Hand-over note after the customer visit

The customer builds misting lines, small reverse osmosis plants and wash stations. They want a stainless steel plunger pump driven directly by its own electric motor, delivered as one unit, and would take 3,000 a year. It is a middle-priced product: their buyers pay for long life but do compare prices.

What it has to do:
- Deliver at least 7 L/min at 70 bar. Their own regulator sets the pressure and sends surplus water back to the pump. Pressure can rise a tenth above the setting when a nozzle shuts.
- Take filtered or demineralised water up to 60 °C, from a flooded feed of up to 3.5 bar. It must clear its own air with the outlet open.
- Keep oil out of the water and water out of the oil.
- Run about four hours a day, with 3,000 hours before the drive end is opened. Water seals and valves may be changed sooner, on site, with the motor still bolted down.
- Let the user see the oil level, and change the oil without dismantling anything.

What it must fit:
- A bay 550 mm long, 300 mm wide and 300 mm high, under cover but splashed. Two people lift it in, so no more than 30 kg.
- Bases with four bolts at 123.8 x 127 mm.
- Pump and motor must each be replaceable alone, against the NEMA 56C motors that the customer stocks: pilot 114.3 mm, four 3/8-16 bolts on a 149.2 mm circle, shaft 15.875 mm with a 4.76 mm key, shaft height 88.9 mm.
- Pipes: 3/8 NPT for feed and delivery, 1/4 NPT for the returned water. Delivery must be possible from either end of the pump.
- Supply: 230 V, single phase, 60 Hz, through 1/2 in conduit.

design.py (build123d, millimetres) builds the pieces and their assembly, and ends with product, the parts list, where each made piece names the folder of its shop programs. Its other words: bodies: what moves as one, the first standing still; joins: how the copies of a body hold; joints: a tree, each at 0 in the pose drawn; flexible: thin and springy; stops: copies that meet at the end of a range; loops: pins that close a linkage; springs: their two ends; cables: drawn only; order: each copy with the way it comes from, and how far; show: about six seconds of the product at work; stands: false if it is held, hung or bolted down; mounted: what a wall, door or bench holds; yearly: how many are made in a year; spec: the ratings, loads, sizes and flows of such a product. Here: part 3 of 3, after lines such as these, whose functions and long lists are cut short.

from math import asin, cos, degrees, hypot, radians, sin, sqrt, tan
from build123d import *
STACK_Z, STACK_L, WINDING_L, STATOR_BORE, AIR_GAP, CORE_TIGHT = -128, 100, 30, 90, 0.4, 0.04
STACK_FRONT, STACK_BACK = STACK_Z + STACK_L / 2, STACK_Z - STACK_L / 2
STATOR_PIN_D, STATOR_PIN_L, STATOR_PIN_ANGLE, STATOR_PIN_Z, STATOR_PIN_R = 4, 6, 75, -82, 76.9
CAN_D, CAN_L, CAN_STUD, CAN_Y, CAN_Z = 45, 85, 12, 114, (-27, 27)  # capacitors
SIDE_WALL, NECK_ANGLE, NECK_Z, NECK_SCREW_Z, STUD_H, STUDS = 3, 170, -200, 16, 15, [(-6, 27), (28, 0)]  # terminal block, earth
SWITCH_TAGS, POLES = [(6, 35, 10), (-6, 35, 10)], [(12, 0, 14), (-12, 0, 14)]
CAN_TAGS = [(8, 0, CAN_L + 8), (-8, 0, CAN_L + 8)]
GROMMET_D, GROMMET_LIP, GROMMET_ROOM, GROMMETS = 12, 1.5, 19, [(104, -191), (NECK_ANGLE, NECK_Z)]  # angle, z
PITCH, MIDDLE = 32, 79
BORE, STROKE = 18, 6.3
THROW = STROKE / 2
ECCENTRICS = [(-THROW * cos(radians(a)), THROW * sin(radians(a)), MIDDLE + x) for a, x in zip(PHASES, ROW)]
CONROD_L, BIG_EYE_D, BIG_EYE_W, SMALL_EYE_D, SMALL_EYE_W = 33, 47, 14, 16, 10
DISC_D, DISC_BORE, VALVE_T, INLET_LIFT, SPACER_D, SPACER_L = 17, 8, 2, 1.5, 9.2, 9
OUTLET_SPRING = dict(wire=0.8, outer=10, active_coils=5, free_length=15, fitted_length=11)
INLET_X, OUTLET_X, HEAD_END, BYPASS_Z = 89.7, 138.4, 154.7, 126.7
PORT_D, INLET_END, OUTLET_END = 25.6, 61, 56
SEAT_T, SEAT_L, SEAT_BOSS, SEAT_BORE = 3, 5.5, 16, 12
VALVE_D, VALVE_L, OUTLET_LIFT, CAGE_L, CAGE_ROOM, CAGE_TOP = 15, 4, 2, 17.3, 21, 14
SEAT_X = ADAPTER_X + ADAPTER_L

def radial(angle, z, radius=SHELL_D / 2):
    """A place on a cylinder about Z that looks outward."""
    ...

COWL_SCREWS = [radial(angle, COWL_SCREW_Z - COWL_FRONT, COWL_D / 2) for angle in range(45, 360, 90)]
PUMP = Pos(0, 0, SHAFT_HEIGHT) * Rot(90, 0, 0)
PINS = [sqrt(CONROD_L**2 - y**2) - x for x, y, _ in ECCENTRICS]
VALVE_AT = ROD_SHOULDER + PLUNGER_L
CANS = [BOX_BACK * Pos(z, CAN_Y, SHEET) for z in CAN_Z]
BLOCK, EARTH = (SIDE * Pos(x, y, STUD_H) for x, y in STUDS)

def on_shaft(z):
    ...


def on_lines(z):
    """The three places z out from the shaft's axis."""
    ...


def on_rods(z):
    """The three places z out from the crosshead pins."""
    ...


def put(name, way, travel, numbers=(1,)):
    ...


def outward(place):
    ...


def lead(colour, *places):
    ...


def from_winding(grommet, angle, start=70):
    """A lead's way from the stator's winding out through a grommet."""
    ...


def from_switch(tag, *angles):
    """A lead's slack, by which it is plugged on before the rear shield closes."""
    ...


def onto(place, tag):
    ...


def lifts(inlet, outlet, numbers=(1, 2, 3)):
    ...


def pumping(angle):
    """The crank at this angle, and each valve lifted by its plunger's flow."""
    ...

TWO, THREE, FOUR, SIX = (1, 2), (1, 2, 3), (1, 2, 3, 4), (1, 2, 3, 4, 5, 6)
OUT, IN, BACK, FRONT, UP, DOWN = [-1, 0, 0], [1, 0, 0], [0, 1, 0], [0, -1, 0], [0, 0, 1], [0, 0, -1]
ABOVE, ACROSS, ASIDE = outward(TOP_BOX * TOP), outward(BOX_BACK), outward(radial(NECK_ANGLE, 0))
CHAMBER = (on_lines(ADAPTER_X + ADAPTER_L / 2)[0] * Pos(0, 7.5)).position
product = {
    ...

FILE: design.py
    "joints": [
        {"name": "crank", "type": "hinge", "on": "frame", "moves": "crank", "at": on_shaft(MIDDLE).position, "axis": FRONT},
        *[{"name": f"rod {n}", "type": "hinge", "on": "crank", "moves": f"rod {n}", "at": (PUMP * Pos(e)).position, "axis": FRONT}
          for n, e in zip(THREE, ECCENTRICS)],
        *[{"name": f"plunger {n}", "type": "slide", "on": "frame", "moves": f"plunger {n}", "at": p.position, "axis": OUT,
           "range": [CONROD_L - THROW - pin, CONROD_L + THROW - pin]} for n, p, pin in zip(THREE, on_rods(0), PINS)],
        *[{"name": f"inlet valve {n}", "type": "slide", "on": f"plunger {n}", "moves": f"inlet valve {n}", "at": p.position, "axis": OUT,
           "range": [0, INLET_LIFT]} for n, p in zip(THREE, on_rods(VALVE_AT))],
        *[{"name": f"discharge valve {n}", "type": "slide", "on": "frame", "moves": f"discharge valve {n}", "at": p.position, "axis": OUT,
           "range": [0, OUTLET_LIFT]} for n, p in zip(THREE, on_lines(SEAT_X + SEAT_L))],
    ],
    "loops": [{"between": [f"rod {n}", f"plunger {n}"], "at": p.position, "axis": FRONT} for n, p in zip(THREE, on_rods(0))],
    "stops": [{"joint": f"{valve.lower()} {n}", "at": at, "between": [f"{valve}-{n}", f"{stop}-{n}"]} for n in THREE for valve, at, stop in (
        ("Inlet valve", 0, "Plunger"), ("Inlet valve", INLET_LIFT, "Spacer"),
        ("Discharge valve", 0, "Valve seat"), ("Discharge valve", OUTLET_LIFT, "Spring cage"))],
    "springs": [
        *[{"copy": f"Inlet spring-{n}", "from": [f"inlet valve {n}", a.position], "to": [f"plunger {n}", b.position]}
          for n, a, b in zip(THREE, on_rods(VALVE_AT + VALVE_T), on_rods(VALVE_AT + SPACER_L))],
        *[{"copy": f"Discharge spring-{n}", "from": [f"discharge valve {n}", a.position], "to": ["frame", (a * Pos(0, 0, OUTLET_SPRING["fitted_length"])).position]}
          for n, a in zip(THREE, on_lines(SEAT_X + SEAT_L + VALVE_T))],
    ],
    "cables": [  # the user's fixed supply has the switch and the fuse, and ends on the terminal block and the earth screw
        lead("brown", *from_winding(1, 0), *onto(BLOCK, POLES[0])),  # line, through the overload to both windings
        lead("blue", *from_winding(1, 180), *onto(BLOCK, POLES[1])),  # neutral
        lead("red", *from_winding(0, 30), *onto(CANS[1], CAN_TAGS[1])),  # auxiliary winding
        lead("blue", *from_winding(0, 150), *onto(CANS[1], CAN_TAGS[0])),  # run capacitor to neutral
        lead("red", *onto(CANS[1], CAN_TAGS[1])[::-1], *onto(CANS[0], CAN_TAGS[0])),  # on to the start capacitor
        lead("black", *from_switch(1, 115, 140, 112), *from_winding(0, 270, 75), *onto(CANS[0], CAN_TAGS[1])),  # switch to start capacitor
        lead("blue", *from_switch(0, 65, 35, 65), radial(80, STACK_BACK - WINDING_L, 59)),  # switch to neutral
        lead("green yellow", radial(158, STACK_BACK, 75), radial(158, NECK_Z + 8, 74), *from_winding(1, 130, 74),
             EARTH * Pos(-20, 0, 2.4), EARTH * Pos(-12, 0, 2.4)),  # stator's core to the earth screw
    ],
    "order": [
        {"put": ["Crankcase-1"]},
        {"put": ["Nose bearing inner-1", "Nose bearing outer-1"], "from": BACK, "travel": 160},
        put("Retaining ring", BACK, 140),
        put("Connecting rod", BACK, 125, [3]), put("Plunger rod", OUT, 60, [3]), put("Crosshead pin", BACK, 130, [3]), put("Pin clip", BACK, 110, [3]),
        put("Crankshaft", BACK, 155),  # a 25 mm sleeve through the gauge's hole backs the inner ring, here and under the drive bearing
        {"put": ["Connecting rod-2"], "path": [[0, PITCH / 2, 0], [ECCENTRICS[0][0] - ECCENTRICS[1][0], 0, 0], [0, 80, 0]]},
        put("Plunger rod", OUT, 60, [2]), put("Crosshead pin", BACK, 100, [2]), put("Pin clip", BACK, 80, [2]),
        put("Connecting rod", BACK, 60), put("Plunger rod", OUT, 60), put("Crosshead pin", BACK, 65), put("Pin clip", BACK, 45),
        {"put": ["Drive bearing inner-1", "Drive bearing outer-1"], "from": BACK, "travel": 40},
        {"group": "cover", "steps": [{"put": ["Bearing cover-1"]}, put("Crankshaft seal", FRONT, 30), put("Cover O-ring", FRONT, 25)]},
        {"put": ["@cover"], "from": BACK, "travel": 40},
        put("Cover washer", BACK, 15, THREE), put("Cover screw", BACK, 25, THREE),
        *[put(name, OUT, 80, THREE) for name in ("Seal washer", "Rod oil seal", "Seal retainer")],
        {"group": "inlet", "steps": [{"put": ["Inlet manifold-1"]}, put("Low-pressure seal", IN, 10, THREE), put("High-pressure seal", OUT, 15, THREE)]},
        {"put": ["@inlet"], "from": OUT, "travel": 65},
        *[put(name, OUT, 45, THREE) for name in ("Plunger", "Inlet valve", "Spacer", "Inlet spring", "Rod washer", "Rod nut")],
        *[{"group": f"adapter {n}", "steps": [{"put": [f"Valve adapter-{n}"]}, put("Adapter O-ring", IN, 8, [n]), put("Adapter O-ring", OUT, 8, [n + 3]),
                                              put("Valve seat", OUT, 10, [n])]} for n in THREE],
        {"group": "head", "steps": [{"put": ["Discharge manifold-1"]},
                                    *[put(name, IN, 32, THREE) for name in ("Spring cage", "Discharge spring", "Discharge valve")],
                                    *[{"put": [f"@adapter {n}"], "from": IN, "travel": 15} for n in THREE]]},  # their O-rings keep the valves in
        {"put": ["@head"], "from": OUT, "travel": 35},
        put("Head screw", OUT, 100, SIX),
        put("Gauge gasket", FRONT, 10), put("Sight gauge", FRONT, 15),
        put("Plug O-ring", DOWN, 30, [2]), put("Drain plug", DOWN, 35), put("Plug O-ring", UP, 30), put("Filler cap", UP, 35),
        {"group": "back", "steps": [{"put": ["Box back-1"]}, put("Clinch nut", ACROSS, 5, [2])]},
        {"group": "box", "steps": [{"put": ["Capacitor box-1"]}, put("Clinch nut", -ACROSS, 5), {"put": ["@back"], "from": -ACROSS, "travel": 20}]},
        {"group": "rotor", "steps": [
            {"put": ["Motor shaft-1"]}, put("Cage rotor", BACK, 230), put("Governor", BACK, 90),
            *[{"put": [f"Motor bearing inner-{n}", f"Motor bearing outer-{n}"], "from": way, "travel": 70} for n, way in ((1, FRONT), (2, BACK))]]},
        {"group": "rear", "steps": [
            {"put": ["Rear shield-1"]}, put("Wave washer", FRONT, 25), put("Start switch", FRONT, 15), put("Switch screw", FRONT, 20, TWO)]},
        {"group": "motor", "steps": [
            {"put": ["Motor shell-1"]}, put("Motor foot", DOWN, 20), put("Stator pin", outward(radial(STATOR_PIN_ANGLE, 0)), 15), put("Stator", FRONT, 195),
            *[put("Grommet", outward(radial(*p)), 10, [n]) for n, p in zip(TWO, GROMMETS)],
            put("Box gasket", ABOVE, 40), put("Box spacer", ABOVE, 10, TWO), {"put": ["@box"], "from": ABOVE, "travel": 50},
            put("Box lock washer", ABOVE, 80, TWO), put("Box screw", ABOVE, 80, TWO),
            put("Terminal box", OUT, 20), put("Neck lock washer", ASIDE, 60, TWO), put("Neck screw", ASIDE, 60, TWO),
            put("Drive shield", FRONT, 15), {"put": ["@rotor"], "from": BACK, "travel": 290}, {"put": ["@rear"], "from": BACK, "travel": 65},
            put("Through bolt", BACK, 255, FOUR), put("Fan", BACK, 30), put("Fan clip", OUT, 8), put("Fan cover", BACK, 50),
            *[put(name, outward(p), 15, [n]) for n, p in zip(FOUR, COWL_SCREWS) for name in ("Fan cover lock washer", "Fan cover screw")],
            {"put": ["Start capacitor-1", "Run capacitor-1"], "path": [(CAN_STUD + 2) * ACROSS, 60 * ABOVE]},
            put("Capacitor nut", -ACROSS, 15, TWO), put("Box lid", ABOVE, 20),
            *[put(name, way, 15, [n]) for n, way in zip(TWO, (ACROSS, -ACROSS)) for name in ("Box lid lock washer", "Box lid screw")],
            put("Conduit plug", DOWN, 10),
            *[put(name, OUT, 40) for name in ("Terminal block", "Block screw", "Earth washer", "Earth lug", "Earth screw", "Terminal gasket", "Terminal lid")],
            put("Terminal lid screw", OUT, 20, FOUR), put("Key", IN, 100)]},
        {"put": ["@motor"], "from": BACK, "travel": 60},
        *[put(name, FRONT, 45, FOUR) for name in ("Flat washer", "Lock washer", "Flange bolt")],
    ],
    "show": [{"move": pumping(angle), "seconds": 1 / 6, "steady": True} for angle in range(30, 1081, 30)],
    "stands": False,
    "mounted": ["Motor foot-1"],
    "spec": {
        "volts": 230, "watts": 1500, "grams": 24000,
        "work": [{"drive": "crank", "by": "motor", "out": "plunger 3", "travel": STROKE, "newtons": 2100, "rated": 8300}],
        "loads": [{"joint": "crank", "newton_metres": 7.5}, {"in": "Discharge manifold-1", "bar": 83}, {"in": "Valve adapter-1", "bar": 83},
                  {"in": "Inlet manifold-1", "bar": 4.1}, {"on": "Plunger-3", "newtons": 2100, "way": IN}],  # it pushes back on the head, not the foot
        "mates": [["Inlet manifold-1", "NPT 3/8"], ["Inlet manifold-1", "NPT 1/4"], ["Discharge manifold-1", "NPT 3/8"]],
        # Suction and delivery of one cylinder; the user pipes or plugs the other two ports
        "flows": [{"of": "water", "bar": 4.1, "in": (on_lines(INLET_X)[1] * Pos(INLET_END - 3, 0)).position, "out": CHAMBER,
                   "open": lifts(INLET_LIFT, 0, [1]), "shut": lifts(0, 0, [1])},
                  {"of": "water", "bar": 83, "in": CHAMBER, "out": (on_lines(OUTLET_X)[1] * Pos(OUTLET_END - 3, 0)).position,
                   "open": lifts(0, OUTLET_LIFT, [1]), "shut": lifts(0, 0, [1])}],
    },
}
